Builders of ion beam etching and coating chambers need a gridded RF ion source. It turns a small flow of gas into a broad beam of ions, which etches, cleans or sputters a wafer or target, or assists a coating. It runs for whole shifts on argon, oxygen or nitrogen, near wafers that stray metal would spoil.

The source bolts to an existing port, which may be in a side wall. It arrives leak-tested and goes in through the chamber's door; the fitter should not have to open its gas, water or live joints. The parts that the beam wears and coats must come out for cleaning without a hoist, and return to the same position. Outside the chamber, nobody may be able to reach a live part while the supplies are on.

Generator, matching unit, supplies, flow controller and neutralizer are separate. The matching unit can feed one side or both. The maker is a small vacuum-equipment workshop, with no dies for pressing large sheet parts.

| Target or limit | Value |
|---|---|
| Yearly volume | 40 |
| Beam diameter at the source | 300 mm or more |
| Argon beam at 1,200 eV | 1 A or more |
| Ion energy | 100 to 1,200 eV |
| RF supply | 2 kW, 1.8 MHz |
| Port | CF250, bore 248 mm, up to 120 mm from face to inside wall |
| Room in chamber | 660 mm across, 620 mm from port face; 1,000 mm with the door open, for fitting |
| Room outside | 220 mm from port face, without plugs |
| Complete mass | 110 kg at most |
| Mass lifted out for cleaning | 30 kg at most |
| Base pressure; bake | 1e-7 mbar; 150 °C |
| Gas | 5 to 50 sccm, 1/4 inch male face seal |
| Cooling | tap water, 4 bar, 6.35 mm tube |

The designer's answer:

**A body wider than its port**

A 300 mm beam cannot come through a 248 mm port, so the body has to live inside the chamber. Only a neck can pass the wall. The usual answer is to weld the feedthroughs into the CF250 flange, but that flange is 305 mm across. It would not go out through the port from inside, so the fitter would have to part water, gas and RF lines on site.

I split the mount instead. The feedthroughs sit in a plate 240 mm across, on a neck of the same width, with 4 mm to spare all round in the port. The CF250 flange is a separate ring that comes over the air-side parts from outside. It seals on the port, and on the plate through a CF200 copper gasket. Of the vacuum and gas seals, only these two and the gas inlet's face seal are made at the chamber. The neck is 110 mm high, and the back of the shroud ends 123.8 mm from the port face, which clears a 120 mm wall by 3.8 mm.

On a side port the body hangs across the neck. I take 750 N at the chamber plate, 420 mm from the neck's foot, or 315 N·m. The worst of the eight M6 screws on 224 mm then carries 4 × 315 / (8 × 0.224) = 700 N, which is light work for an M6: even in soft A4-50 it yields only at about 4,200 N.

**Plasma, coil and water**

The plasma is made in a quartz cup, 366 mm outside and 200 mm high, with a coil round it. If the coil stood in air, the cup would be the vacuum wall. A 5 mm floor under 1 bar would see about 1.2 × 0.1 × (183/5)² = 160 MPa, far too much for quartz; at 10 MPa the floor would need to be 20 mm. So the coil stands in vacuum too, and the 5 mm floor bears no air pressure. How it stands the plasma's heat is to be tested at full power.

The coil is copper tube of 6.35 mm, four turns, about 7 µH, or 79 ohm at 1.8 MHz. Fed from one end with the 28 A that I expect, it would put about 2,200 V on a single feedthrough. Fed from both ends, each sees about 1,100 V. I choose the second. Its tails run unbroken to the air side, so no water joint lies in vacuum. At 1.5 l/min, 500 W of loss warms the water by 5 K.

The water must also leave the live tube. An 80 mm PFA tube with a 4.55 mm bore holds a column of about 100 kilohm, taking tap water at 20 ohm·m. That leaks about 12 W at each end, which I accept.

Feeding both ends has a price: with one RF plug off, the coil keeps its open jack live from the other end. So a guard covers the nuts of both plugs with tubes of 46 mm bore, 45 mm long. Round a nut of about 36 mm they leave 5 mm, too little for fingers or a spanner. The plug of the interlock's cable is fixed in the same guard. Drawing the guard back parts that plug within 6 mm, while the tubes still cover the nuts, and without the guard the loop stays open. But the tubes are open at their outer ends. If the guard is put back with one plug off, the loop closes, and a finger can reach the jack's live contact, 28 mm inside. The fitting instructions ask for both plugs to be on before the guard, but nothing in the guard enforces that yet. Before release each tube must get a switch in the same loop, which only a fitted plug closes. The far ends of the two cables are live in the same way once they are taken off, so the fitting instructions ask for a guard in the same loop at the matching unit.

Gas has the same problem, because the plasma sits at beam voltage and the supply pipe is earthed. In an open ceramic tube 1,200 V can strike an arc at some flow. I fill an alumina isolator with 13 meshes and 12 rings, so each stage holds 100 V if they share it evenly. Argon needs at least 137 V to strike, whatever the pressure. The gas leaves through cross holes under a quartz baffle, which spreads it.

**Grids that get hot**

Three molybdenum grids, 0.8 mm thick, each carry 3,745 holes within 334 mm. Two grids would make a beam, but the third, earthed one catches metal sputtered back toward the accelerator. The screen holes are 4 mm on a 5.2 mm pitch, so 54% is open; the accelerator holes are 2 mm.

The gap between screen and accelerator sets the current. With 0.9 mm, and 1,380 V across it (1,200 V on the screen, -180 V on the accelerator), Child's law over √(1.7² + 2²) = 2.6 mm gives 0.8 mA a hole, a ceiling of 3 A. I count on half of that, since the plasma is thinner toward the edge and the gap opens as the grids warm. A 2 mm gap would be easier to hold, but its ceiling is 1.8 A, and half of that misses the target.

A flat grid, hotter at its centre, can buckle either way and close a 0.9 mm gap. Pressed domes would need dies. So the grids are cut flat, and clamping bends their rims onto 2.6 degree cones in the support rings. All three then dome toward the plasma and move the same way.

Alumina balls of 8 mm press the two live grids, 16 to each, and insulate them. At 400 °C the stainless rings outgrow the grids by about 12e-6 × 380 × 222 = 1.0 mm on the radius. The ball tips therefore run in radial slots with 1.5 mm of travel each way. Four alumina keys hold the live rings, and so their holes, in line.

Eight clamps pull the stack together, each with three disc springs in series, pressed by 0.15 mm apiece for about 400 N. That makes 3,200 N, against an estimated 2,400 N to bend both live grids. Hot, I expect 310 N a clamp, or 2,480 N. The margin is thin: 3% on an estimate doesn't show that the rims stay on their cones. The bending force must be measured before release, and stronger disc springs chosen if it comes near the hot load.

**Taking the optics out**

The grids hang from the front plate, so four M8 screws release the whole set. A wired connection would have to be undone by hand; instead, leaf springs on the live rings land on fixed studs as the optics go down. Four 10 mm legs enter the front ring first and guide them, and a pin sets the angle. The same legs hold the handles and carry the optics on the bench, 21 mm clear of the lowest ring. One handle alone may take all 270 N: across its 154 mm span the 10 mm rod sees at most 270 × 154/4 / 98 = 106 MPa, about half of the 205 MPa at which 304 yields.

**Forty a year**

Nothing here justifies a die for metal. The processes are:
- Large 304 rings are turned on a vertical lathe and then milled, so ball seats come from one set-up and grooves stay open.
- The shroud is 1.5 mm sheet, laser cut and rolled, with its seam riveted to a backing strip.
- Posts are sawn bar. Handles, coil and leads are bent, with straights between the bends.
- The guard is two lengths of 50 mm tube, welded to a laser-cut plate.
- The cup is flame formed and its rim ground, which asks for an even wall and round corners.
- Ceramics are fired and ground, carry no threads, and screws only press on them. The one threaded piece, the baffle nut, is machinable ceramic.

I buy the balls, keys, beads, springs, screws, pillars, meshes, unions, water fittings, jacks, interlock plug, switch and gasket.

Assembly starts with brazing the feedthroughs and the gas isolator. The feedthroughs and the gas feed tube are welded into the plate and leak tested. Gas line, neck, back plate and posts follow, then leads and coil. The coil's two joints to its feedthroughs also seal the vacuum and are brazed only now, so the leak test must be repeated after them. The air side is wired next and closed by an earthed can, which presses an interlock switch. Chamber plate, front ring, shroud, cup, baffle and retainer go on, and the optics last. At the chamber only the flange, its gaskets and bolts, and the earth lead are fitted, and the outside lines connected. The guard, slipped onto the RF cables beforehand, then goes over their plugs and is held by two M4 screws.

**Check against the brief**

| Target | Verdict |
|---|---|
| 40 a year | met; no dies for large sheet parts |
| Beam 300 mm | met, 334 mm |
| 1 A of argon | to be tested; estimate 1.5 A hot |
| 100 to 1,200 eV | to be tested |
| 2 kW, 1.8 MHz | to be tested at full power |
| Port | met; 4 mm round the neck, 3.8 mm at a 120 mm wall |
| Room in chamber | met; 591 of 660 mm over the screw heads, 551 of 620 mm to the top of the handles, and 870 of 1,000 mm while the 750 mm long source is lined up with a 120 mm port |
| Room outside | met, 212 mm with the can and the guard on; drawing the guard back to reach the RF plugs takes about 245 mm, room that the plugs and their cables need anyway; drawing the can off takes about 365 mm, so where there is only 220 mm the source must come out first |
| Mass 110 kg | met, 98 kg |
| Lifted part 30 kg | about 27 kg, to be weighed |
| Same position after cleaning | met within 0.6 mm at the axis: the front plate has 0.3 mm of play each way in the shroud, which stays in place |
| 1e-7 mbar, bake 150 °C | to be tested |
| Whole shifts on argon, oxygen or nitrogen | not shown; grid wear to be measured on each gas |
| No stray metal on wafers | not shown; to be measured on test wafers |
| Gas | connection met; isolator to be tested over 5 to 50 sccm |
| Water | connection and 4.55 mm bore met; 4 bar to be tested |
| No access to live parts outside | met in layout at the source with both RF plugs on: the switch opens after 6 mm of can travel, with the can's edge still inside the flange, and the guard parts the interlock's plug within 6 mm, with the RF plugs' nuts still covered; switch and guard to be tested. Missed if the guard is put back with one RF plug off, since a finger can then reach the live jack through the open tube; this stays open until the tubes have their plug switches. The matching unit needs a guard in the same loop at its end of the cables, which the buyer must be asked for and hasn't confirmed |

The weak spots are the hot clamp load, the grid gap, which I expect to open to about 1.2 mm at the centre, and the leaf contacts, which will take some set when first seated. The hot gap, and the contacts' force after that set, must be measured before release. The flange-to-plate seal is also remade on site, so it needs its own leak check there.

design.py (build123d, millimetres) builds the pieces and their assembly, and ends with product, the parts list, where each made piece names the folder of its shop programs. Its other words: bodies: what moves as one, the first standing still; joins: how the copies of a body hold; order: each copy with the way it comes from, and how far; stands: false if it is held, hung or bolted down; mounted: what a wall, door or bench holds; part_of: the larger machine; in_place: wound, tied or threaded where it sits; yearly: how many are made in a year; spec: the ratings, loads, sizes and flows of such a product; harnesses: wires and cables with their ends, holds and runs, cut to length. Part 1 of 2:

FILE: design.py
"""Gridded RF ion source: a coil round a quartz cup, three grids, a shroud and a CF250 feedthrough flange."""
from math import asin, cos, degrees, hypot, radians, sin, sqrt, tan

from build123d import *
from build123d.topology.shape_core import SkipClean


def polar(r, angle):
    return r * cos(radians(angle)), r * sin(radians(angle))


def angles(n, start):
    return [start + 360 * i / n for i in range(n)]


def bolt_circle(d, n, start=0):
    return [polar(d / 2, a) for a in angles(n, start)]


def at(points, z, down=False):
    return [Pos(x, y, z) * Rot(180 * down, 0, 0) for x, y in points]


def radial(r, turns, heights):
    return [Rot(0, 0, a) * Pos(r, 0, z) * Rot(0, 90, 0) for a in turns for z in heights]


UP, DOWN, AXIS = (0, 0, 1), (0, 0, -1), [(0, 0)]

# Metric threads: pitch and clearance hole
PITCH = {2: 0.4, 3: 0.5, 4: 0.7, 5: 0.8, 6: 1, 8: 1.25}
CLEAR = {2: 2.4, 3: 3.4, 4: 4.5, 5: 5.3, 6: 6.6, 8: 9}
SINK = 2.24  # head of ISO 10642, in diameters
NUT_H, LOCK_NUT_H, THIN_NUT_H, WASHER_T, WAVE_T, LUG_T = 3.2, 4.2, 6, 0.8, 0.5, 0.8
PAN_HEAD = {3: (5.6, 2.4), 4: (8, 3.1), 6: (12, 4.6), 8: (16, 6)}
SHOULDER_D, SHOULDER_HOLE, SHOULDER_THREAD = 4, 4.8, 4.5  # shoulder screws M3; the holes let a hot ring grow
WAVE_GAP, LIGHT_GAP = 0.7, 0.8  # in which a wave washer gives about 200 and 130 N

# Shroud. Heights named _Z count from the front face.
BODY_D, BODY_H = 582, 372
SHEET = 1.5
INSIDE_R = BODY_D / 2 - SHEET
SEAM, SEAM_GAP = 185, 1
RIM_ANGLES, RIM_Z = angles(8, SEAM + 22.5), (-14, 14 - BODY_H)
POST_ANGLES, POST_SCREW_Z = angles(6, SEAM + 30), (-95, -318)
RIVET_HOLE, RIVET_ANGLES, RIVET_Z = 4.1, (SEAM - 2.7, SEAM + 2.7), [-54 - 44.5 * i for i in range(7)]
STRIP_ARC, STRIP_Z = 9, (RIVET_Z[-1] - 10, RIVET_Z[0] + 10)  # backing strip

# Front plate, handles and terminal covers
FRONT_D = 2 * INSIDE_R - 0.6
FRONT_BORE, FRONT_T, HUB_D, HUB_T, LEDGE_BORE, LEDGE_Z, HANDLE_TAP = 382, 6, 454, 18, 366, -11, 12
FRONT_SCREWS, PIN_AT, PIN_HOLE = bolt_circle(540, 4, -10), (270, 0), 5.2
PIN_D, PIN_L, PIN_PROUD = 5, 16, 3  # grooved pin that sets the optics' angle
HANDLE_D, HANDLE_X, HANDLE_SPAN, HANDLE_H, HANDLE_BEND = 10, 251, 154, 50, 15
HANDLE_ENDS = [(0, -HANDLE_SPAN / 2), (0, HANDLE_SPAN / 2)]
HANDLE_PATH = [(*HANDLE_ENDS[0], 0), *[(*end, HANDLE_H) for end in HANDLE_ENDS], (*HANDLE_ENDS[1], 0)]
HANDLE_FEET = [(x, y) for x in (HANDLE_X, -HANDLE_X) for _, y in HANDLE_ENDS]
# Four legs hold the handles on. They guide the optics into the front ring ahead of the contacts, and carry them on the bench
LEG_D, LEG_L, LEG_TIP, LEG_STUD, LEG_HOLE, LEG_PASS, LEG_VENT, TOMMY_D, TOMMY_Z = 10, 60, 8, 15, 10.5, 13, 2, 3, -5
TOMMY_HOLE = radial(LEG_D / 2, [0], [TOMMY_Z])
LID_W, LID_T, LID_CORNER, LID_R = 44, 4, 12, 267
LID_HOLES = [(13, 13), (-13, -13)]
LEAD_ANGLES = SCREEN_ANGLE, ACCEL_ANGLE = 180 + 26.5, 180 - 26.5
LIDS = [Rot(0, 0, a) * Pos(LID_R, 0) * Rot(0, 0, turn) for a, turn in ((SCREEN_ANGLE, 0), (ACCEL_ANGLE, 90))]
LID_SCREWS = [tuple((lid * Pos(*hole)).position)[:2] for lid in LIDS for hole in LID_HOLES]
STUD_R, WINDOW_D = 260, 14  # grid contacts, seen and probed under the covers
STUDS = [polar(STUD_R, a) for a in LEAD_ANGLES]

# Sputter cover
COVER_D, COVER_T, BEVEL_D, MOUTH_D, BEVEL_Z, RELIEF_D, RELIEF_Z = 428, 6, 376, 354, -13, 364, -19
COVER_PCD, COVER_VENT = 394, 2.5
COVER_SCREWS, COVER_VENTS = bolt_circle(COVER_PCD, 8, 22.5), bolt_circle(COVER_PCD, 8)

# Grids: 3745 beamlets, the screen 54% open. At +1200 and -180 V they pass 1.9 A of argon, and 1.5 A with the gap 0.3 wider when hot;
GRID_D, DECEL_D, GRID_T, GRID_GAP = 460, 384, 0.8, 0.9
BEAM_D, HOLE_PITCH, SCREEN_HOLE, ACCEL_HOLE, DECEL_HOLE = 334, 5.2, 4, 2, 4
ROW = HOLE_PITCH * sin(radians(60))

# all three dome about 2.5 toward the plasma, and move the same way as they warm.
# They are drawn flat, half of DISH into the support and half into what presses them
INNER_PCD, OUTER_PCD, DISH = 424, 444, 0.45
CONE = DISH / (OUTER_PCD - INNER_PCD)  # for each mm of diameter

# Ball insulators: a relief round each pocket keeps the ball's waist in the shadow of sputtered metal
BALL_D, BALL_POCKET, BALL_PASS, BALL_SLOT, SHADOW = 8, 8.05, 10, (7, 4), 1.4
SCREEN_BALLS, ACCEL_BALLS = bolt_circle(INNER_PCD, 16), bolt_circle(OUTER_PCD, 16)
GRID_POCKET = (BALL_D + sqrt(BALL_D**2 - BALL_SLOT[1] ** 2)) / 2 - GRID_T - GRID_GAP
# Alumina keys stand in the screen support and run in radial slots of the accelerator support: they hold the beam holes in line.
# The spacer balls run in radial grooves of the front plate, so each ring grows freely about the axis
KEY_D, KEY_L, KEY_POCKET, KEYS, GROWTH = 6, 13, 6.03, bolt_circle(434, 4, 33.75), 1
SPACER_BALLS, BALL_SEAT, SEAT_DEPTH, GROOVE_DEPTH = bolt_circle(436, 8, 11.25), 4.8, 2, 4.3
# Clamp sets, between the sputter cover's holes. The screws are tight in the screen support; each lock nut is run down
# until its disc springs, stacked in series, are pressed from DISC_FREE to DISC_H
DISCS, DISC_D, DISC_BORE, DISC_T, DISC_FREE, DISC_H = 3, 10, 4.2, 0.6, 0.85, 0.7
CLAMPS, CLAMP_HOLE, NUT_POCKET, NUT_POCKET_DEPTH = bolt_circle(406, 8, 11.25), 9.5, 16, 14.5
BUSH_D, BUSH_L, BUSH_HEAD, BUSH_HEAD_H, BUSH_BORE, BUSH_HOLE, BUSH_PASS, COLLAR_H = 8, 15.5, 13, 3, 4.3, 8.3, 11, 13
SUPPORT_T, ACCEL_RING_D, ACCEL_BORE, SCREEN_BORE, STRAP_TAP = 8, 470, 388, 342, 11
SKIRT_D, SKIRT_H = 380, 6  # leaves a narrow slit over the cup's rim, which keeps the plasma in
SPACER_BALL_Z = GROOVE_DEPTH - HUB_T - BALL_D / 2
ACCEL_RING_Z = SPACER_BALL_Z - sqrt(BALL_D**2 - BALL_SEAT**2) / 2 - SUPPORT_T
ACCEL_Z = ACCEL_RING_Z + DISH / 2 - GRID_T
SCREEN_Z = ACCEL_Z - GRID_GAP - GRID_T
SCREEN_RING_Z = SCREEN_Z + DISH / 2
# Shoulder screws in radial slots centre the decelerator on the front plate. Their wave washers draw it onto its own cone and earth it;
# their heads stand free in holes of the other grids
DECEL_SCREWS, DECEL_SHOULDER, DECEL_SLOT, HEAD_PASS = bolt_circle(MOUTH_D + OUTER_PCD - INNER_PCD, 16), 10, (6, 4.1), 13
LIP_D, LIP_T, DECEL_RING_H = 352, 2, DECEL_SHOULDER - WAVE_GAP - GRID_T + DISH
DECEL_RING_Z = -HUB_T - DECEL_RING_H
DECEL_Z = DECEL_RING_Z + DISH / 2 - GRID_T

# Frame
RING_D, RING_BORE, RING_T, RIM_TAP, SEAM_FLAT, HEAD_BORE = 2 * INSIDE_R - 0.2, 500, 16, 12, 284, (11, 6.5)
RING_RIM = radial(RING_D / 2, RIM_ANGLES, [RIM_Z[0] + FRONT_T])
DECK_Z, DECK_D, DECK_BORE, DECK_T = -51, 578, 380, 5
BACK_T, BACK_RIM_T, BACK_RIM_BORE, BACK_VENT, BACK_VENTS = 6, 12, 520, 8, bolt_circle(440, 36)
BACK_Z = RIM_Z[1] - BACK_RIM_T / 2
BACK_RIM = radial(RING_D / 2, RIM_ANGLES, [BACK_RIM_T / 2])
HOIST_HOLES = FRONT_SCREWS  # M8 for swivel hoist rings, in line with the front ring's four threads, which take them too
POST_W, POST_CORNER, POST_Z, POST_TAP = 16, 3, (BACK_Z + BACK_RIM_T, DECK_Z - DECK_T), 15
POST_R = (RING_D - POST_W) / 2
POST_ENDS = at(AXIS, POST_Z[0], down=True) + at(AXIS, POST_Z[1])
POSTS = [polar(POST_R, a) for a in POST_ANGLES]
SPACER_D, SPACER_H = 14, -DECK_Z - FRONT_T - RING_T
NECK_D, NECK_WAIST, NECK_BORE, NECK_RIM, NECK_TAP, NECK_SCREWS = 240, 208, 200, 10, 12, bolt_circle(224, 8, 22.5)
NECK_H = 110  # for a port of up to 120 from its face to the inside of the wall

# Discharge chamber and baffle. The retainer stands clear of the chamber plate, and wave washers press it on the ground rim
CUP_D, CUP_H, CUP_WALL, CUP_CORNER, CUP_RIM_D, CUP_HOLE = 366, 200, 5, 25, 404, 17
CUP_Z = DECK_Z + CUP_WALL - CUP_H
RETAINER_D, RETAINER_LIP, RETAINER_BORE, RETAINER_T, RETAINER_LIFT = 438, 411, 388, 8, 0.3
RETAINER_SCREWS, RETAINER_SHOULDER = bolt_circle(422, 8, 22.5), 6
BAFFLE_D, BAFFLE_T, BAFFLE_GAP, CAP_NUT_D, CAP_NUT_H, CAP_NUT_TAP = 80, 4, 8, 16, 18, 10
BAFFLE_Z = CUP_Z + CUP_WALL + BAFFLE_GAP

# Mount. Neck, feedthrough plate and can pass the port's 248 bore from inside, so the source goes in whole, as it was tested.
# The CF250 flange is a ring that then comes over the can, and is bolted from the air side to the port and to the plate.
# It seals on the plate by a CF200 gasket, whose bolts stand inside it, in air
CF_D, CF_T, CF_BORE, CF_TIP, CF_FLOOR, CF_HOLE = 305, 26, 172, 0.65, 1.2, 8.4
CF250, CF200, GASKET_BORE, GASKET_T = (273.1, 267.5), (222.2, 216.9, 201.4), 203.4, 2  # recess wall, knife edge, inner wall
CF_BOLTS, SEAL_BOLTS, SEAL_TAP = bolt_circle(284, 32, 360 / 64), bolt_circle(188, 24, 7.5), 13
MATCH_HOLES, MATCH_TAP, EARTH_AT = bolt_circle(236, 4, 45), 8, (-118, 0)
SPIGOT_L, NECK_Z = 3, BACK_Z - NECK_H
PLATE_Z = NECK_Z + SPIGOT_L
FLOOR_Z = PLATE_Z - CF_T
CF_Z = FLOOR_Z + CF_FLOOR

# Feedthroughs and lines of 1/4 inch tube. The coil's tails run through unbroken: no water joint lies in vacuum
TUBE_D, TUBE_WALL, TUBE_HOLE, BRAZE_GAP = 6.35, 0.9, 6.5, 0.05
TUBE_BORE = TUBE_D - 2 * TUBE_WALL
PORT_X, PORT_Y, PORT_D, DC_R = 55, 30, 20, 62
RF_PORTS, DC_PORTS = [(PORT_X, -PORT_Y), (PORT_X, PORT_Y)], [polar(DC_R, a) for a in LEAD_ANGLES]
PORTS = RF_PORTS + DC_PORTS
CERAMIC_D, INSULATOR_BORE, INSULATOR_L, INSULATOR_Z = 16, 8, 85, PLATE_Z - 47
SOCKET_D, SOCKET_BORE, SOCKET_L, SOCKET_FLOOR = 18, CERAMIC_D + BRAZE_GAP, 5, 3
SLEEVE_D, SLEEVE_T, SLEEVE_H, SLEEVE_LIP = 28, 2, 20, 17  # not magnetic, since the coil's current passes through it
SLEEVE_RELIEF = (17, SPIGOT_L + SLEEVE_H - SOCKET_L)  # a thin neck keeps the strain of weld and bake off the braze
TERMINAL_D, TERMINAL_L, TERMINAL_Z = 10, 16, INSULATOR_Z - SOCKET_FLOOR
UNION_L, UNION_STOP, DC_ROD_L, DC_ROD_TAP = 41, 5, 190, 9
TUBE_GRIP, DC_TOP_Z = UNION_L / 2 - UNION_STOP, TERMINAL_Z - TERMINAL_L + DC_ROD_L

# An earthed can shuts in all that is live on the air side; cables, gas and water connect outside its panel.
# A switch opens the supplies' interlock once the can is drawn back 6, while its edge is still inside the flange
CAN_D, CAN_BORE, CAN_TAP, CAN_ANGLES, PANEL_D, PANEL_T = 165, 161, 7, angles(4, 45), 160.7, 6
PILLAR_L, PILLAR_STUD, PILLAR_TAP, PILLARS = 160, 10, 12, bolt_circle(140, 3)
CAN_L = PILLAR_L + PANEL_T
PANEL_Z, PANEL_RIM = FLOOR_Z - CAN_L, radial(PANEL_D / 2, CAN_ANGLES, [PANEL_T / 2])
BULKHEAD_D, BULKHEAD_L, BULKHEAD_HOLE, JACK_BACK, INTERLOCK_AT = 12, 14, 12.3, 28, (-64, 0)
RF_JACKS_AT, RF_JACK_HOLE, RF_FLANGE_T, RF_JACK_L, RF_LAP = [(0, -55), (0, 55)], 18.5, 4, 21, 10
RF_FLANGE_HOLES = [(x * 24.7 / 2, y * 24.7 / 2) for x in (-1, 1) for y in (-1, 1)]  # 7-16 flange jack
RF_THREAD, RF_PITCH, RF_THREAD_Z = 29, 1.5, 9
RF_WAYS = [Vector(port) - Vector(jack) for port, jack in zip(RF_PORTS, RF_JACKS_AT)]
RF_JACKS = [Plane((*jack, PANEL_Z), way, DOWN).location for jack, way in zip(RF_JACKS_AT, RF_WAYS)]
RF_JACK_SCREWS = [tuple((jack * Pos(*hole)).position)[:2] for jack in RF_JACKS for hole in RF_FLANGE_HOLES]
SWITCH_T, SWITCH_BACK, SWITCH_REACH, SWITCH_TAP, SWITCH_HOLES = 6.4, 3, 11, 5, [(0, -4.75), (0, 4.75)]
SWITCH_X = SWITCH_REACH - CAN_BORE / 2
SWITCH_SCREWS = [(SWITCH_X, y) for _, y in SWITCH_HOLES]
# Plastic tubes part the live coil from the earthed water fittings: 100 kilohm each with tap water
BREAK_L, FITTING_IN, FITTING_OUT = 80, 30, 32
BREAK_Z = PANEL_Z + FITTING_IN - TUBE_GRIP
WATER_UNION_Z = BREAK_Z + BREAK_L + UNION_STOP
# With one RF plug off, the coil keeps the open jack live. So a guard covers the nuts of both plugs, and carries the plug of the
# interlock's cable: drawn back by 6 it has opened the loop, while its tubes still cover the nuts
GUARD_D, GUARD_BORE, GUARD_L, GUARD_GAP, GUARD_T = 50, 46, 45, 16.5, 4
GUARD_X, GUARD_BAR, GUARD_TONGUE, LOOP_PLUG = -28, (20, 132), (47, 22), (6.4, 9.5, 6)
GUARD_Z, GUARD_SCREWS = PANEL_Z - GUARD_GAP - GUARD_T, [(GUARD_X, -20), (GUARD_X, 20)]
TOP, WATER_END = GUARD_L - PANEL_Z, GUARD_L - FITTING_OUT  # above the guard's lower end

# Gas line; its inlet is a male face seal 1/4, 9/16-18, whose hexagon the panel holds against the spanner
SEAL_THREAD, SEAL_PITCH, SEAL_BORE, SEAL_NOSE, SEAL_NOSE_L, SEAL_L = 14.29, 1.411, 4.6, 12.2, 4.8, 15.7
BEAD_D, BEAD_H, BEAD_R = 7.85, 0.4, 1
INLET_AF, INLET_HEX_L, INLET_L, FEED_TUBE_L = 16, 10, 44, 240
INLET_Z = PANEL_Z + PANEL_T - SEAL_L - INLET_HEX_L
GAS_UNION_Z = INLET_Z + INLET_L + FEED_TUBE_L + UNION_STOP
NOZZLE_D, NOZZLE_L, NOZZLE_BORE, NOZZLE_STUD, JET_D, JET_Z = 12, 20, 4, 13, 2, 14.5
JETS = radial(NOZZLE_D / 2, [0, 90], [JET_Z])
# Meshes part the isolator's bore into 12 stages of 100 V; argon needs 137 V to strike at any pressure
ISOLATOR_BORE, ISOLATOR_L, BASE_L = 10.2, 80, 10
STAGES, STAGE_D, STAGE_BORE, STAGE_L, MESH_T = 12, 10, 7, 6.5, 0.15
NOZZLE_Z = BAFFLE_Z - WAVE_GAP - NOZZLE_L
ISOLATOR_Z = NOZZLE_Z - ISOLATOR_L
MESH_Z = [ISOLATOR_Z + i * (STAGE_L + MESH_T) for i in range(STAGES + 1)]
GAS_TUBE_L = ISOLATOR_Z - GAS_UNION_Z - UNION_STOP

# Coil of about 7 uH, for 2 kW at 1.8 MHz, with cooling water inside, and its combs
COIL_R, COIL_PITCH, COIL_TURNS, COIL_Z, COIL_BEND, RETURN_X, KNEE_Z, RUN_Z = 196, 30, 4, -215, 15, 241, -365, -250
COMB_X, COMB_H, COMB_T, COMB_NOTCH, COMB_SLOT, COMB_SCREW_Z = (188, 288), 110, 8, 6.6, 22, (-122, -182)
COMB_ANGLES = POST_ANGLES[::2]
COMB_LEAD = degrees(asin((POST_W + COMB_T) / 2 / COIL_R))

# The grid straps are leaf springs: seating the optics bends them by STRAP_FREE on the heads of the studs, with 4 N
STRAP_W, STRAP_T, STRAP_BEND, STRAP_END, STRAP_FREE = 12, 0.5, 1, 4, 4
# Notches on both sides, so that optics which are offered the wrong way round stop on the pin and not on their straps
NOTCH, STRAP_NOTCHES = (38, 18, 4), [Rot(0, 0, b) * Pos(RING_BORE / 2, 0) for a in LEAD_ANGLES for b in angles(2, a)]
STUD_Z, COLLAR_Z = DECK_Z + BUSH_HEAD_H + WASHER_T, DECK_Z - DECK_T - COLLAR_H
STRAP_Z, LUG_Z = STUD_Z + PAN_HEAD[4][1], COLLAR_Z - WAVE_T - NUT_H
CONTACT_H = 4.5  # from a support's grid face
SCREEN_CONTACT = radial(GRID_D / 2, [SCREEN_ANGLE], [-CONTACT_H])
ACCEL_CONTACT = radial(ACCEL_RING_D / 2, [ACCEL_ANGLE], [CONTACT_H])
# Angles of strip: the plain leg, the other leg as far as its eye and beyond it, the eye, width and thickness
SCREEN_STRAP = (STUD_R + (STRAP_W - GRID_D) / 2, SCREEN_RING_Z - CONTACT_H - STRAP_Z, STRAP_END, CLEAR[4], STRAP_W, STRAP_T)
ACCEL_STRAP = (STUD_R + (STRAP_W - ACCEL_RING_D) / 2, ACCEL_RING_Z + CONTACT_H - STRAP_Z, STRAP_END, CLEAR[4], STRAP_W, STRAP_T)
RF_STRAP = (TERMINAL_Z - PANEL_Z - JACK_BACK + RF_LAP, RF_WAYS[0].length, 8, TERMINAL_D + 0.2, 16, 1)

# Grid leads: bare wire in alumina beads, hooked between washers at both ends
WIRE_D, HOOK_R, HOOK_END, LEAD_R, LEAD_BEND, BEADS_D, BEADS_BORE, BARE_L = 2, 3.25, 4, 235, 10, 6, 2.3, 8
LEAD_Z = (DC_TOP_Z + WASHER_T + WIRE_D / 2, LUG_Z - WASHER_T - WIRE_D / 2)
HOOK_STACK = WIRE_D + 2 * WASHER_T


def ring(d, bore, z0, z1):
    return [(bore / 2, z0), (d / 2, z0), (d / 2, z1), (bore / 2, z1)]


def stepped(z, *steps):
    """The outline of a turned piece from z on: each step is a diameter and the height at which it ends."""
    starts = [z, *(end for _, end in steps)]
    return [(d / 2, level) for (d, end), start in zip(steps, starts) for level in (start, end)]


def tipped(outline, size):
    """The outline with a chamfer at its upper end, where a thread starts."""
    r, z = outline[-1]
    return [*outline[:-1], (r, z - size), (r - size, z)]


def coned(edge, d, height):
    """The outline of a ring whose underside rises from a circle outward."""
    return [(edge / 2, 0), *stepped(CONE * (d - edge), (d, height))]


def knife_recess(wall, knife, inner=0, z=0, land=0):
    root = z - CF_TIP - ((wall - knife) / 2 - land) * tan(radians(20))
    return [(inner / 2, z - CF_FLOOR), (knife / 2 - 0.2, z - CF_FLOOR), (knife / 2, z - CF_TIP),
            *[(wall / 2 - land, root)] * bool(land), (wall / 2, root), (wall / 2, z), (inner / 2, z)]


# Outlines of the turned pieces: radius, height
FRONT_OUTSIDE = stepped(-HUB_T, (HUB_D, -FRONT_T), (FRONT_D, 0))
FRONT_INSIDE = stepped(-HUB_T, (LEDGE_BORE, LEDGE_Z), (FRONT_BORE, 0))
LEG_OUTSIDE = tipped([(LEG_D / 4, -LEG_L), *stepped(LEG_TIP - LEG_L, (LEG_D, 0), (5, LEG_STUD))], 0.6)
COVER_OUTSIDE = stepped(RELIEF_Z, (RELIEF_D, LEDGE_Z + 0.5), (FRONT_BORE - 0.4, 0), (COVER_D, COVER_T))
COVER_INSIDE = [*stepped(RELIEF_Z, (MOUTH_D, BEVEL_Z)), (BEVEL_D / 2, COVER_T)]
SCREEN_OUTSIDE = stepped(-SUPPORT_T - SKIRT_H, (SKIRT_D, -SUPPORT_T), (GRID_D, 0))
SCREEN_INSIDE = [*stepped(-SUPPORT_T - SKIRT_H, (SCREEN_BORE, CONE * (SCREEN_BORE - OUTER_PCD))), (OUTER_PCD / 2, 0)]
ACCEL_OUTSIDE = coned(INNER_PCD, ACCEL_RING_D, SUPPORT_T)
DECEL_OUTSIDE, DECEL_INSIDE = coned(MOUTH_D, DECEL_D, DECEL_RING_H), stepped(0, (LIP_D, LIP_T), (LEDGE_BORE, DECEL_RING_H))
RETAINER_OUTSIDE = stepped(RETAINER_LIFT, (RETAINER_D, RETAINER_SHOULDER - LIGHT_GAP), (RETAINER_LIP, RETAINER_T))
RETAINER_INSIDE = stepped(RETAINER_LIFT, (CUP_RIM_D + 1, CUP_WALL), (RETAINER_BORE, RETAINER_T))
# The chamfers lead the shroud on
RING_OUTSIDE, BACK_OUTSIDE = tipped(stepped(-RING_T, (RING_D, 0)), 1), tipped(stepped(0, (RING_D, BACK_RIM_T)), 1)
BACK_INSIDE = stepped(0, (NECK_WAIST, BACK_T), (BACK_RIM_BORE, BACK_RIM_T))
NECK_OUTSIDE = stepped(0, (NECK_D, NECK_RIM), (NECK_WAIST, NECK_H - NECK_RIM), (NECK_D, NECK_H), (NECK_WAIST - 0.2, NECK_H + SPIGOT_L))
PLATE_OUTSIDE = stepped(-CF_T, (NECK_BORE - 0.2, SPIGOT_L - CF_T), (NECK_D, 0))
CF_RECESS = knife_recess(*CF250)
PLATE_GROOVE, FLANGE_GROOVE = knife_recess(*CF200, land=1), knife_recess(*CF200, z=-CF_FLOOR)
SLEEVE_OUTSIDE = stepped(-SPIGOT_L, (PORT_D - 0.1, 0), (SLEEVE_D, SLEEVE_T), (SOCKET_D, SLEEVE_H - SOCKET_L + 1), (SLEEVE_LIP, SLEEVE_H))
TERMINAL_OUTSIDE = stepped(-SOCKET_L, (SOCKET_D, SOCKET_FLOOR), (TERMINAL_D, SOCKET_FLOOR + TERMINAL_L))
BASE_OUTSIDE = stepped(-SOCKET_L, (SOCKET_D, SOCKET_FLOOR), (TERMINAL_D, BASE_L))
NOZZLE_OUTSIDE = tipped(stepped(-SOCKET_L, (SOCKET_D, SOCKET_FLOOR), (NOZZLE_D, NOZZLE_L), (6, NOZZLE_L + NOZZLE_STUD)), 0.7)
INLET_NOSE = stepped(BEAD_H, (SEAL_NOSE, SEAL_NOSE_L)) + stepped(SEAL_NOSE_L + 1, (SEAL_THREAD, SEAL_L))
INLET_SHANK = stepped(SEAL_L + INLET_HEX_L, (TUBE_D, INLET_L))


def closed(outline):
    return Face(Wire.make_polygon([(r, 0, z) for r, z in outline]))


def section(outline):
    """The face between an outline and the axis."""
    return closed([*outline, (0, outline[-1][1]), (0, outline[0][1])])


def disc(d, z0, z1, bore=0):
    revolve(closed(ring(d, bore, z0, z1)))


def hexagon(flats, z):
    with BuildSketch(Plane.XY.offset(z), mode=Mode.PRIVATE) as sketch:
        RegularPolygon(flats / 2, 6, major_radius=False)
    return sketch.sketch


def radial_slots(points, width, z=0):
    with BuildSketch(Plane.XY.offset(z), mode=Mode.PRIVATE) as sketch:
        with Locations(*[Plane(p, x_dir=p) for p in points]):
            SlotCenterToCenter(2 * GROWTH, width)
    return sketch.sketch


def holes(places, d, depth=None):
    with Locations(*places):
        Hole(d / 2, depth)


def tapped(places, d, depth):
    holes(places, d, depth)
    holes(places, d - PITCH[d], depth + 3 * PITCH[d])


def countersunk(places, d, hole):
    with Locations(*places):
        CounterSinkHole(hole / 2, SINK * d / 2, counter_sink_angle=90)


def frame_ring(d, bore, notches=()):
    """A ring with a flat that lets the seam strip pass, and notches for the grid straps."""
    with BuildSketch() as sketch:
        Circle(d / 2)
        Circle(bore / 2, mode=Mode.SUBTRACT)
        with Locations(Rot(0, 0, SEAM) * Pos(SEAM_FLAT, 0)):
            Rectangle(d, d, align=(Align.MIN, Align.CENTER), mode=Mode.SUBTRACT)
        for notch in notches:
            with Locations(notch):
                RectangleRounded(*NOTCH, mode=Mode.SUBTRACT)
    return sketch.face()


def make_tube(d, bore, length):
    with BuildPart() as part:
        disc(d, 0, length, bore)
    return part.part


def make_shroud():
    with BuildPart() as part:
        disc(BODY_D, -BODY_H, 0, 2 * INSIDE_R)
        with Locations(*radial(INSIDE_R, [SEAM], [-BODY_H / 2])):
            Box(BODY_H, SEAM_GAP, 4 * SHEET, mode=Mode.SUBTRACT)
        holes(radial(INSIDE_R, RIM_ANGLES, RIM_Z), CLEAR[6], 2 * SHEET)
        holes(radial(INSIDE_R, POST_ANGLES, POST_SCREW_Z), CLEAR[4], 2 * SHEET)
        holes(radial(INSIDE_R, RIVET_ANGLES, RIVET_Z), RIVET_HOLE, 2 * SHEET)
    return part.part


def make_seam_strip():
    with BuildPart() as part:
        with BuildSketch(Plane.XZ.rotated((0, 0, SEAM - STRIP_ARC / 2))):
            Polygon(*ring(2 * INSIDE_R, 2 * (INSIDE_R - SHEET), *STRIP_Z), align=None)
        revolve(revolution_arc=STRIP_ARC)
        holes(radial(INSIDE_R, RIVET_ANGLES, RIVET_Z), RIVET_HOLE, 2 * SHEET)
    return part.part


def make_front_plate():
    with BuildPart() as part:
        revolve(section(FRONT_OUTSIDE))
        revolve(section(FRONT_INSIDE), mode=Mode.SUBTRACT)
        holes(FRONT_SCREWS, CLEAR[8])
        holes([PIN_AT], PIN_HOLE)
        holes(STUDS, WINDOW_D)
        holes(LID_SCREWS + COVER_SCREWS, 4)
        holes(DECEL_SCREWS, 3)
        holes(HANDLE_FEET, CLEAR[5])
        holes(CLAMPS, CLAMP_HOLE)
        holes(CLAMPS, NUT_POCKET, NUT_POCKET_DEPTH)
        extrude(radial_slots(SPACER_BALLS, BALL_POCKET, -HUB_T), GROOVE_DEPTH, mode=Mode.SUBTRACT)
    return part.part


def make_sputter_cover():
    with BuildPart() as part:
        revolve(section(COVER_OUTSIDE))
        revolve(section(COVER_INSIDE), mode=Mode.SUBTRACT)
        countersunk(at(COVER_SCREWS, COVER_T), 4, CLEAR[4])
        holes(COVER_VENTS, COVER_VENT)
    return part.part


def make_handle():
    with BuildPart() as part:
        with BuildLine():
            FilletPolyline(*HANDLE_PATH, radius=HANDLE_BEND)
        with BuildSketch(Plane(HANDLE_PATH[0])):
            Circle(HANDLE_D / 2)
        sweep()
        tapped(HANDLE_ENDS, 5, HANDLE_TAP)
    return part.part


def make_guide_leg():
    with BuildPart() as part:
        revolve(section(LEG_OUTSIDE))
        holes(TOMMY_HOLE, TOMMY_D)
        holes(at(AXIS, LEG_STUD), LEG_VENT, LEG_STUD - TOMMY_Z)
    return part.part


def make_terminal_cover():
    with BuildPart() as part:
        with BuildSketch():
            RectangleRounded(LID_W, LID_W, LID_CORNER)
        extrude(amount=LID_T)
        holes(LID_HOLES, CLEAR[4])
    return part.part


def beam_row(j):
    """The centres of row j of the beam holes, which stand on a 60 degree lattice."""
    n = round(BEAM_D / HOLE_PITCH)
    row = [(HOLE_PITCH * (i + j % 2 / 2), j * ROW) for i in range(-n, n)]
    return [p for p in row if hypot(*p) < BEAM_D / 2]


def grid_blank(d, slots, slot, openings):
    """A grid's rim: radial slots on its own balls or screws keep it centred as it grows; the others pass through."""
    with BuildSketch() as blank:
        Circle(d / 2)
        with Locations(*[Plane(p, x_dir=p) for p in slots]):
            SlotOverall(*slot, mode=Mode.SUBTRACT)
        for places, size in openings:
            with Locations(*places):
                Circle(size / 2, mode=Mode.SUBTRACT)
    return blank.face()


SCREEN_RIM = (GRID_D, SCREEN_BALLS, BALL_SLOT, [(ACCEL_BALLS + KEYS, BALL_PASS), (DECEL_SCREWS, HEAD_PASS), (CLAMPS, CLEAR[6])])
ACCEL_RIM = (GRID_D, ACCEL_BALLS, BALL_SLOT, [(SCREEN_BALLS + KEYS, BALL_PASS), (DECEL_SCREWS, HEAD_PASS), (CLAMPS, BUSH_PASS)])
DECEL_RIM = (DECEL_D, DECEL_SCREWS, DECEL_SLOT, [])


def make_grid(rim, hole, rows=9):
    blank, last, bands = grid_blank(*rim), rows * round(rim[0] / 2 / (rows * ROW)), []
    for middle in range(-last, last + 1, rows):  # the holes stand in bands of so many rows
        with BuildSketch() as band:
            add(blank)
            with Locations((0, middle * ROW)):
                Rectangle(BODY_D, rows * ROW, mode=Mode.INTERSECT)
        beam = [Wire.make_circle(hole / 2, Plane(p)) for j in range(rows) for p in beam_row(middle - rows // 2 + j)]
        bands += [Face(face.outer_wire(), [*face.inner_wires(), *beam]) for face in band.faces()]
    with BuildPart() as part, SkipClean():
        extrude(bands, GRID_T, dir=UP, clean=False)
    return part.part


def make_screen_grid():
    return make_grid(SCREEN_RIM, SCREEN_HOLE)


def make_accelerator_grid():
    return make_grid(ACCEL_RIM, ACCEL_HOLE)


def make_decelerator_grid():
    return make_grid(DECEL_RIM, DECEL_HOLE)


def make_screen_support():
    with BuildPart() as part:
        revolve(section(SCREEN_OUTSIDE))
        revolve(section(SCREEN_INSIDE), mode=Mode.SUBTRACT)
        holes(ACCEL_BALLS, BALL_POCKET, GRID_POCKET)
        holes(KEYS, KEY_POCKET, GRID_POCKET)
        holes(ACCEL_BALLS + KEYS, BALL_PASS, SHADOW)
        countersunk(at(CLAMPS, -SUPPORT_T, down=True), 4, 4)
        tapped(SCREEN_CONTACT, 4, STRAP_TAP)
    return part.part


def make_accelerator_support():
    with BuildPart() as part:
        revolve(section(ACCEL_OUTSIDE))
        Hole(ACCEL_BORE / 2)
        holes(SCREEN_BALLS, BALL_POCKET, GRID_POCKET)
        holes(SCREEN_BALLS, BALL_PASS, SHADOW)
        extrude(radial_slots(KEYS, KEY_POCKET), GRID_POCKET, mode=Mode.SUBTRACT)
        extrude(radial_slots(KEYS, BALL_PASS), SHADOW, mode=Mode.SUBTRACT)
        holes(at(SPACER_BALLS, SUPPORT_T), BALL_SEAT, SEAT_DEPTH)
        holes(CLAMPS, BUSH_PASS)
        tapped(ACCEL_CONTACT, 4, STRAP_TAP)
    return part.part


def make_decelerator_support():
    with BuildPart() as part:
        revolve(section(DECEL_OUTSIDE))
        revolve(section(DECEL_INSIDE), mode=Mode.SUBTRACT)
        holes(DECEL_SCREWS, SHOULDER_HOLE)
    return part.part


def make_bush():
    with BuildPart() as part:
        revolve(section(stepped(-BUSH_L, (BUSH_D, 0), (BUSH_HEAD, BUSH_HEAD_H))))
        Hole(BUSH_BORE / 2)
    return part.part


def make_collar():
    return make_tube(BUSH_HEAD, BUSH_HOLE, COLLAR_H)


def make_strap(leg, rise, end, eye, width, t):
    with BuildPart() as part:
        with BuildSketch(Plane.XZ) as side:
            Polygon((0, 0), (leg, 0), (leg, t), (t, t), (t, rise + end), (0, rise + end), align=None)
            fillet(side.vertices().sort_by_distance((t, t))[0], STRAP_BEND)
            fillet(side.vertices().sort_by_distance((0, 0))[0], STRAP_BEND + t)
        extrude(amount=width / 2, both=True)
        holes(radial(0, [0], [rise]), eye)
    return part.part


def make_screen_strap():
    return make_strap(*SCREEN_STRAP)


def make_accelerator_strap():
    return make_strap(*ACCEL_STRAP)


def make_rf_strap():
    return make_strap(*RF_STRAP)


def lead_path(bare=0):
    """The corners of a lead, from beside its feedthrough's screw to beside its stud."""
    low, high = LEAD_Z
    return [(x, HOOK_R, z) for x, z in ((DC_R + bare, low), (LEAD_R, low), (LEAD_R, high), (STUD_R - bare, high))]


def make_grid_lead():
    path = lead_path()
    with BuildPart() as part:
        with BuildLine() as line:
            FilletPolyline(*path, radius=LEAD_BEND)
            for (x, y, z), way in ((path[0], -1), (path[-1], 1)):
                TangentArc((x, y, z), (x, -y, z), tangent=(way, 0, 0))
                Line((x, -y, z), (x - way * HOOK_END, -y, z))
        with BuildSketch(Plane(line.wire() @ 0, z_dir=line.wire() % 0)):
            Circle(WIRE_D / 2)
        sweep(path=line.wire())
    return part.part


def make_front_ring():
    with BuildPart() as part:
        extrude(frame_ring(BODY_D, RING_BORE, STRAP_NOTCHES), RING_T, dir=DOWN)
        revolve(section(RING_OUTSIDE), mode=Mode.INTERSECT)
        holes(FRONT_SCREWS, 8)
        holes(HANDLE_FEET, LEG_HOLE)
        holes([PIN_AT], PIN_D)
        holes(POSTS, CLEAR[6])
        holes(POSTS, *HEAD_BORE)
        tapped(RING_RIM, 6, RIM_TAP)
    return part.part


def make_chamber_plate():
    with BuildPart() as part:
        extrude(frame_ring(DECK_D, DECK_BORE), DECK_T, dir=UP)
        holes(POSTS, CLEAR[6])
        holes(STUDS, BUSH_HOLE)
        holes(HANDLE_FEET, LEG_PASS)
        holes(RETAINER_SCREWS, 3)
    return part.part


def make_back_plate():
    with BuildPart() as part:
        revolve(section(BACK_OUTSIDE))
        revolve(section(BACK_INSIDE), mode=Mode.SUBTRACT)
        holes(POSTS + NECK_SCREWS, CLEAR[6])
        holes(BACK_VENTS, BACK_VENT)
        holes(HOIST_HOLES, 8)
        tapped(BACK_RIM, 6, RIM_TAP)
    return part.part


def make_post():
    with BuildPart() as part:
        with BuildSketch(Plane.XY.offset(POST_Z[0])):
            RectangleRounded(POST_W, POST_W, POST_CORNER)
        extrude(amount=POST_Z[1] - POST_Z[0])
        tapped(POST_ENDS, 6, POST_TAP)
        holes(radial(0, [0], POST_SCREW_Z) + radial(0, [90], COMB_SCREW_Z), 4)
    return part.part


def make_spacer():
    return make_tube(SPACER_D, CLEAR[6], SPACER_H)


def make_neck():
    with BuildPart() as part:
        revolve(section(NECK_OUTSIDE))
        Hole(NECK_BORE / 2)
        holes(NECK_SCREWS, CLEAR[6], NECK_RIM)
        holes(at(NECK_SCREWS, NECK_H), 6, NECK_RIM)
    return part.part


def make_feedthrough_plate():
    with BuildPart() as part:
        revolve(section(PLATE_OUTSIDE))
        revolve(closed(PLATE_GROOVE), mode=Mode.SUBTRACT)
        holes(PORTS, PORT_D)
        Hole(TUBE_HOLE / 2)
        tapped(SEAL_BOLTS, 8, SEAL_TAP)
        tapped(PILLARS, 6, PILLAR_TAP)
        tapped(SWITCH_SCREWS, 2, SWITCH_TAP)
        tapped(at(NECK_SCREWS, SPIGOT_L - CF_T), 6, NECK_TAP)
    return part.part


def make_flange():
    with BuildPart() as part:
        disc(CF_D, -CF_T, 0, CF_BORE)
        revolve(closed(CF_RECESS), mode=Mode.SUBTRACT)
        revolve(closed(FLANGE_GROOVE), mode=Mode.SUBTRACT)
        holes(CF_BOLTS + SEAL_BOLTS, CF_HOLE)
        tapped(at(MATCH_HOLES, -CF_T), 5, MATCH_TAP)  # for the matching unit's bracket
        tapped(at([EARTH_AT], -CF_T), 5, MATCH_TAP)
    return part.part


def make_can():
    with BuildPart() as part:
        disc(CAN_D, 0, CAN_L, CAN_BORE)
        holes(PANEL_RIM, CLEAR[3], CAN_TAP)
    return part.part


def panel_blank():
    with BuildSketch() as blank:
        Circle(PANEL_D / 2)
        RegularPolygon((INLET_AF + 0.3) / 2, 6, major_radius=False, mode=Mode.SUBTRACT)
        for places, size in (([*PORTS, INTERLOCK_AT], BULKHEAD_HOLE), (RF_JACKS_AT, RF_JACK_HOLE), (PILLARS, CLEAR[6])):
            with Locations(*places):
                Circle(size / 2, mode=Mode.SUBTRACT)
    return blank.face()


def make_panel():
    with BuildPart() as part:
        extrude(panel_blank(), PANEL_T, dir=UP)
        holes(RF_JACK_SCREWS, 3)
        holes(GUARD_SCREWS, 4)
        tapped(PANEL_RIM, 3, CAN_TAP)
    return part.part


def make_guard_plate():
    with BuildPart() as part:
        with BuildSketch():
            with Locations((GUARD_X, 0)):
                RectangleRounded(*GUARD_BAR, 3)
                RectangleRounded(*GUARD_TONGUE, 3, align=(Align.MAX, Align.CENTER))
            with Locations(*RF_JACKS_AT):
                Circle(GUARD_D / 2 + 0.1, mode=Mode.SUBTRACT)
        extrude(amount=GUARD_T)
        holes(GUARD_SCREWS, CLEAR[4])
        holes([INTERLOCK_AT], BULKHEAD_HOLE)
    return part.part


def make_guard_tube():
    return make_tube(GUARD_D, GUARD_BORE, GUARD_L)


# The cup's outside and inside: radius, height, corner radius
CUP_OUTSIDE = [(0, 0), (CUP_D / 2, 0, CUP_CORNER), (CUP_D / 2, CUP_H - CUP_WALL, CUP_WALL),
               (CUP_RIM_D / 2, CUP_H - CUP_WALL), (CUP_RIM_D / 2, CUP_H)]
CUP_INSIDE = [(0, CUP_WALL), (CUP_D / 2 - CUP_WALL, CUP_WALL, CUP_CORNER - CUP_WALL), (CUP_D / 2 - CUP_WALL, CUP_H)]


def make_discharge_chamber():
    corners = CUP_OUTSIDE + CUP_INSIDE[::-1]
    with BuildPart() as part:
        with BuildSketch(Plane.XZ) as wall:
            Polygon(*[p[:2] for p in corners], align=None)
            for r, z, radius in (p for p in corners if len(p) == 3):
                fillet(wall.vertices().sort_by_distance((r, z))[0], radius)
        revolve()
        Hole(CUP_HOLE / 2)
    return part.part


def make_retainer():
    with BuildPart() as part:
        revolve(section(RETAINER_OUTSIDE))
        revolve(section(RETAINER_INSIDE), mode=Mode.SUBTRACT)
        holes(RETAINER_SCREWS, SHOULDER_HOLE)
    return part.part


def make_baffle():
    return make_tube(BAFFLE_D, CLEAR[6], BAFFLE_T)


def make_baffle_nut():
    with BuildPart() as part:
        disc(CAP_NUT_D, 0, CAP_NUT_H)
        tapped([(0, 0)], 6, CAP_NUT_TAP)
    return part.part


def coil_tail(side, x, z):
    """The corners of a tail, from its union on the air side to the end of the winding at height z."""
    y = side * PORT_Y
    corners = [(PORT_X, y, WATER_UNION_Z + UNION_STOP), (PORT_X, y, KNEE_Z), (x, y, RUN_Z), (x, y, z)]
    return corners + [(COIL_R, y, z)] * (x > COIL_R) + [(COIL_R, 0, z)]


COIL_IN, COIL_OUT = coil_tail(-1, COIL_R, COIL_Z), coil_tail(1, RETURN_X, COIL_Z + COIL_TURNS * COIL_PITCH)[::-1]


def make_rf_coil():
    with BuildPart() as part:
        with BuildLine():
            FilletPolyline(*COIL_IN, radius=COIL_BEND)
            for turn in range(COIL_TURNS):
                Helix(COIL_PITCH, COIL_PITCH, COIL_R, center=(0, 0, COIL_Z + turn * COIL_PITCH))
            FilletPolyline(*COIL_OUT, radius=COIL_BEND)
        with BuildSketch(Plane(COIL_IN[0])):
            Circle(TUBE_D / 2)
            Circle(TUBE_BORE / 2, mode=Mode.SUBTRACT)
        sweep()
    return part.part


def make_coil_comb():
    with BuildPart() as part:
        with BuildSketch(Plane.XZ):
            with Locations((sum(COMB_X) / 2, 0)):
                RectangleRounded(COMB_X[1] - COMB_X[0], COMB_H, 3)
            with Locations((COMB_X[0], 0)), GridLocations(0, COIL_PITCH, 1, COIL_TURNS):
                SlotCenterToCenter(2 * (COIL_R - COMB_X[0]), COMB_NOTCH, mode=Mode.SUBTRACT)
            with Locations((POST_R, 0)), GridLocations(0, COMB_SCREW_Z[0] - COMB_SCREW_Z[1], 1, 2):
                SlotCenterToCenter(COMB_SLOT, CLEAR[4], rotation=90, mode=Mode.SUBTRACT)
        extrude(amount=COMB_T, dir=(0, 1, 0))
    return part.part


def make_insulator():
    return make_tube(CERAMIC_D, INSULATOR_BORE, INSULATOR_L)


def make_gas_isolator():
    return make_tube(CERAMIC_D, ISOLATOR_BORE, ISOLATOR_L)


def make_stage_ring():
    return make_tube(STAGE_D, STAGE_BORE, STAGE_L)


def make_weld_sleeve():
    with BuildPart() as part:
        revolve(section(SLEEVE_OUTSIDE))
        Hole(SOCKET_BORE / 2)
        holes([(0, 0, -SPIGOT_L)], *SLEEVE_RELIEF)
    return part.part


def make_end_cap(outline):
    """A cap that is brazed over the end of a ceramic and round a tube."""
    with BuildPart() as part:
        revolve(section(outline))
        holes([(0, 0, -SOCKET_L)], SOCKET_BORE, SOCKET_L)
        Hole((TUBE_D + BRAZE_GAP) / 2)
    return part.part


def make_terminal():
    return make_end_cap(TERMINAL_OUTSIDE)


def make_isolator_base():
    return make_end_cap(BASE_OUTSIDE)


def make_gas_nozzle():
    with BuildPart() as part:
        revolve(section(NOZZLE_OUTSIDE))
        holes([(0, 0, -SOCKET_L)], SOCKET_BORE, SOCKET_L)
        Hole(NOZZLE_BORE / 2, JET_Z + JET_D)
        holes(JETS, JET_D)
    return part.part


def make_gas_inlet():
    with BuildPart() as part:
        extrude(hexagon(INLET_AF, SEAL_L), INLET_HEX_L)
        revolve(section(INLET_NOSE))
        revolve(section(INLET_SHANK))
        with Locations((0, 0, BEAD_R)):
            Torus(BEAD_D / 2, BEAD_R)
        Hole(SEAL_BORE / 2)
    return part.part


def make_gas_tube():
    return make_tube(TUBE_D, TUBE_BORE, GAS_TUBE_L)


def make_feed_tube():
    return make_tube(TUBE_D, TUBE_BORE, FEED_TUBE_L)


def make_water_break():
    return make_tube(TUBE_D, TUBE_BORE, BREAK_L)


def make_dc_rod():
    with BuildPart() as part:
        disc(TUBE_D, -DC_ROD_L, 0)
        tapped([(0, 0)], 4, DC_ROD_TAP)
    return part.part


# Bought parts. Wave washers are drawn flat
def make_cap_screw(d, length, vented=False):
    head, key = {2: (3.8, 1.5), 4: (7, 3), 5: (8.5, 4), 6: (10, 5), 8: (13, 6)}[d]
    with BuildPart() as part:
        revolve(section(stepped(-length, (d, 0), (head, d))))
        chamfer(part.edges().sort_by(Axis.Z)[-1], d / 10)
        extrude(hexagon(key, d), -0.55 * d, mode=Mode.SUBTRACT)
        if vented:
            Hole(0.5)
    return part.part


def make_flat_screw(d, length):
    with BuildPart() as part:
        revolve(section([*stepped(-length, (d, (1 - SINK) * d / 2)), (SINK * d / 2, 0)]))
        extrude(hexagon(2.5, 0), -0.45 * d, mode=Mode.SUBTRACT)
    return part.part


def make_shoulder_screw(length):
    with BuildPart() as part:
        revolve(section(stepped(-SHOULDER_THREAD, (3, 0), (SHOULDER_D, length), (7, length + 1.8))))
        with Locations((0, 0, length + 1.8)):
            Box(8, 0.8, 1.8, mode=Mode.SUBTRACT)
    return part.part


def make_pan_screw(d, length, vented=False):
    head, height = PAN_HEAD[d]
    with BuildPart() as part:
        revolve(section(stepped(-length, (d, 0), (head, height))))
        fillet(part.edges().sort_by(Axis.Z)[-1], 0.6 * height)
        with BuildSketch(Plane.XY.offset(height)):
            Rectangle(d, d / 5)
            Rectangle(d / 5, d)
        extrude(amount=-height / 2, mode=Mode.SUBTRACT)
        if vented:
            Hole(0.5)
    return part.part


def make_nut(d, flats, height):
    with BuildPart() as part:
        extrude(hexagon(flats, 0), height)
        Hole(d / 2)
    return part.part


def make_washer(thickness, d=4):
    return make_tube(*{4: (9, 4.3), 5: (10, 5.3), 6: (12, 6.4)}[d], thickness)


def make_disc_spring():
    with BuildPart() as part:
        revolve(closed([(DISC_D / 2, 0), (DISC_D / 2, DISC_T), (DISC_BORE / 2, DISC_H), (DISC_BORE / 2, DISC_H - DISC_T)]))
    return part.part


def make_rivet():
    with BuildPart() as part:
        with BuildSketch(Plane.XZ):
            with BuildLine():
                Polyline((0, 2.4), (0, -SHEET), (2, -SHEET), (2, 0), (3.5, 0))
                TangentArc((0, 2.4), (3.5, 0), tangent=(1, 0))
            make_face()
        revolve()
        mirror(about=Plane.XY.offset(-SHEET))
    return part.part


def make_grooved_pin():
    with BuildPart() as part:
        revolve(section([(PIN_D / 2, 0), (PIN_D / 2 + 0.04, PIN_L / 2), *stepped(PIN_L / 2, (PIN_D, PIN_L))]))
    return part.part


def make_ball():
    with BuildPart() as part:
        Sphere(BALL_D / 2)
    return part.part


def make_union():
    with BuildPart() as part:
        disc(11, 0, UNION_L / 2)
        extrude(hexagon(12.7, 0), 3)
        extrude(hexagon(14.3, UNION_L / 2), -12.5)
        holes([(0, 0, UNION_L / 2)], TUBE_D, TUBE_GRIP)
        mirror(about=Plane.XY)
        Hole(2.4)
    return part.part


def make_water_fitting():
    with BuildPart() as part:
        revolve(section(stepped(-FITTING_OUT, (TUBE_D, PANEL_T - BULKHEAD_L), (BULKHEAD_D, PANEL_T), (11, FITTING_IN))))
        extrude(hexagon(16, PANEL_T), 5)
        extrude(hexagon(14.3, FITTING_IN), -12.5)
        holes([(0, 0, FITTING_IN)], TUBE_D, TUBE_GRIP)
        Hole(TUBE_BORE / 2)
    return part.part


def make_jack(d, length, tail):
    with BuildPart() as part:
        revolve(section(stepped(-length, (d, -3), (17, 0), (BULKHEAD_D, BULKHEAD_L), (8, JACK_BACK - 5), (tail, JACK_BACK))))
        holes([(0, 0, -length)], d - 1.4, length - 6)
    return part.part


def make_rf_jack():
    with BuildPart() as part:
        with BuildSketch():
            RectangleRounded(32, 32, 3)
        extrude(amount=RF_FLANGE_T)
        holes(RF_FLANGE_HOLES, 3.6)
        revolve(section(stepped(-2 * PANEL_T, (18, 0), (27, RF_THREAD_Z), (RF_THREAD, RF_JACK_L))))
        holes([(0, 0, RF_JACK_L)], 22.5, 10)
        disc(18.5, 0, RF_JACK_L - 2, 16)
        disc(7, -JACK_BACK, RF_JACK_L - 4)
        holes([(0, 0, RF_JACK_L)], 5, 13)
        with Locations((0, 0, -JACK_BACK)):  # solder flat
            Box(8, 8, RF_LAP + 2, align=(Align.MIN, Align.CENTER, Align.MIN), mode=Mode.SUBTRACT)
    return part.part


def make_switch():
    with BuildPart() as part:
        with Locations((SWITCH_BACK, 0)):
            Box(10, 20, SWITCH_T, align=(Align.MAX, Align.CENTER, Align.MAX))
        with Locations((3 - SWITCH_REACH, 0, -SWITCH_T / 2)):  # the lever's dome, as pressed
            Sphere(3)
        holes(SWITCH_HOLES, CLEAR[2])
    return part.part


def make_pillar():
    with BuildPart() as part:
        extrude(hexagon(10, 0), -PILLAR_L)
        disc(6, 0, PILLAR_STUD)
        tapped(at(AXIS, -PILLAR_L), 6, PILLAR_TAP)
    return part.part


def make_gasket():
    with BuildPart() as part:  # as the knife edges have bitten it
        disc(CF200[0] - 0.15, -GASKET_T / 2, 0, GASKET_BORE)
        revolve(closed(PLATE_GROOVE), mode=Mode.INTERSECT)
        mirror(about=Plane.XY)
    return part.part


def make_mesh():
    with BuildPart() as part:
        disc(STAGE_D, 0, MESH_T)
        holes(AXIS + bolt_circle(4.8, 6), 2)
    return part.part


def make_beads():
    path = lead_path(BARE_L)
    with BuildPart() as part:
        with BuildLine():
            FilletPolyline(*path, radius=LEAD_BEND)
        with BuildSketch(Plane(path[0], z_dir=(1, 0, 0))):
            Circle(BEADS_D / 2)
            Circle(BEADS_BORE / 2, mode=Mode.SUBTRACT)
        sweep()
    return part.part


def on_combs(y):
    """The screw places on the side of the posts that carry combs."""
    return [Rot(0, 0, a) * Pos(POST_R, POST_W / 2 + y, z) * Rot(-90, 0, 0) for a in COMB_ANGLES for z in COMB_SCREW_Z]


# Places of the copies
FRONT = Pos(0, 0, TOP)
COMBS = [Rot(0, 0, a) * Pos(0, POST_W / 2, COIL_Z + COIL_PITCH * ((a + COMB_LEAD) / 360 % 1 + (COIL_TURNS - 1) / 2)) for a in COMB_ANGLES]
LEADS = [Rot(0, 0, a) for a in LEAD_ANGLES]
CONTACTS = (radial(GRID_D / 2 + STRAP_T, [SCREEN_ANGLE], [SCREEN_RING_Z - CONTACT_H])
            + radial(ACCEL_RING_D / 2 + STRAP_T, [ACCEL_ANGLE], [ACCEL_RING_Z + CONTACT_H]) + at(DC_PORTS, DC_TOP_Z + HOOK_STACK))
BALLS = (at(ACCEL_BALLS, SCREEN_RING_Z - GRID_POCKET + BALL_D / 2) + at(SCREEN_BALLS, ACCEL_RING_Z + GRID_POCKET - BALL_D / 2)
         + at(SPACER_BALLS, SPACER_BALL_Z))
BUSH_TOP_Z = BUSH_HEAD_H - NUT_POCKET_DEPTH

CLAMP_SPRINGS = [p for i in range(DISCS) for p in at(CLAMPS, BUSH_TOP_Z + (i + i % 2) * DISC_H, down=i % 2)]
STUD_WASHERS = [p for z in (STUD_Z - WASHER_T, LUG_Z - WASHER_T, LUG_Z - HOOK_STACK) for p in at(STUDS, z)]
RF_STRAPS = [Plane((*jack, TERMINAL_Z), DOWN, way).location for jack, way in zip(RF_JACKS_AT, RF_WAYS)]
PANEL_NUTS = at(RF_PORTS, PANEL_Z, down=True) + at([*DC_PORTS, INTERLOCK_AT], PANEL_Z + PANEL_T) + at([INTERLOCK_AT], GUARD_Z, down=True)


def placed(piece, places):
    return [FRONT * place * piece for place in places]
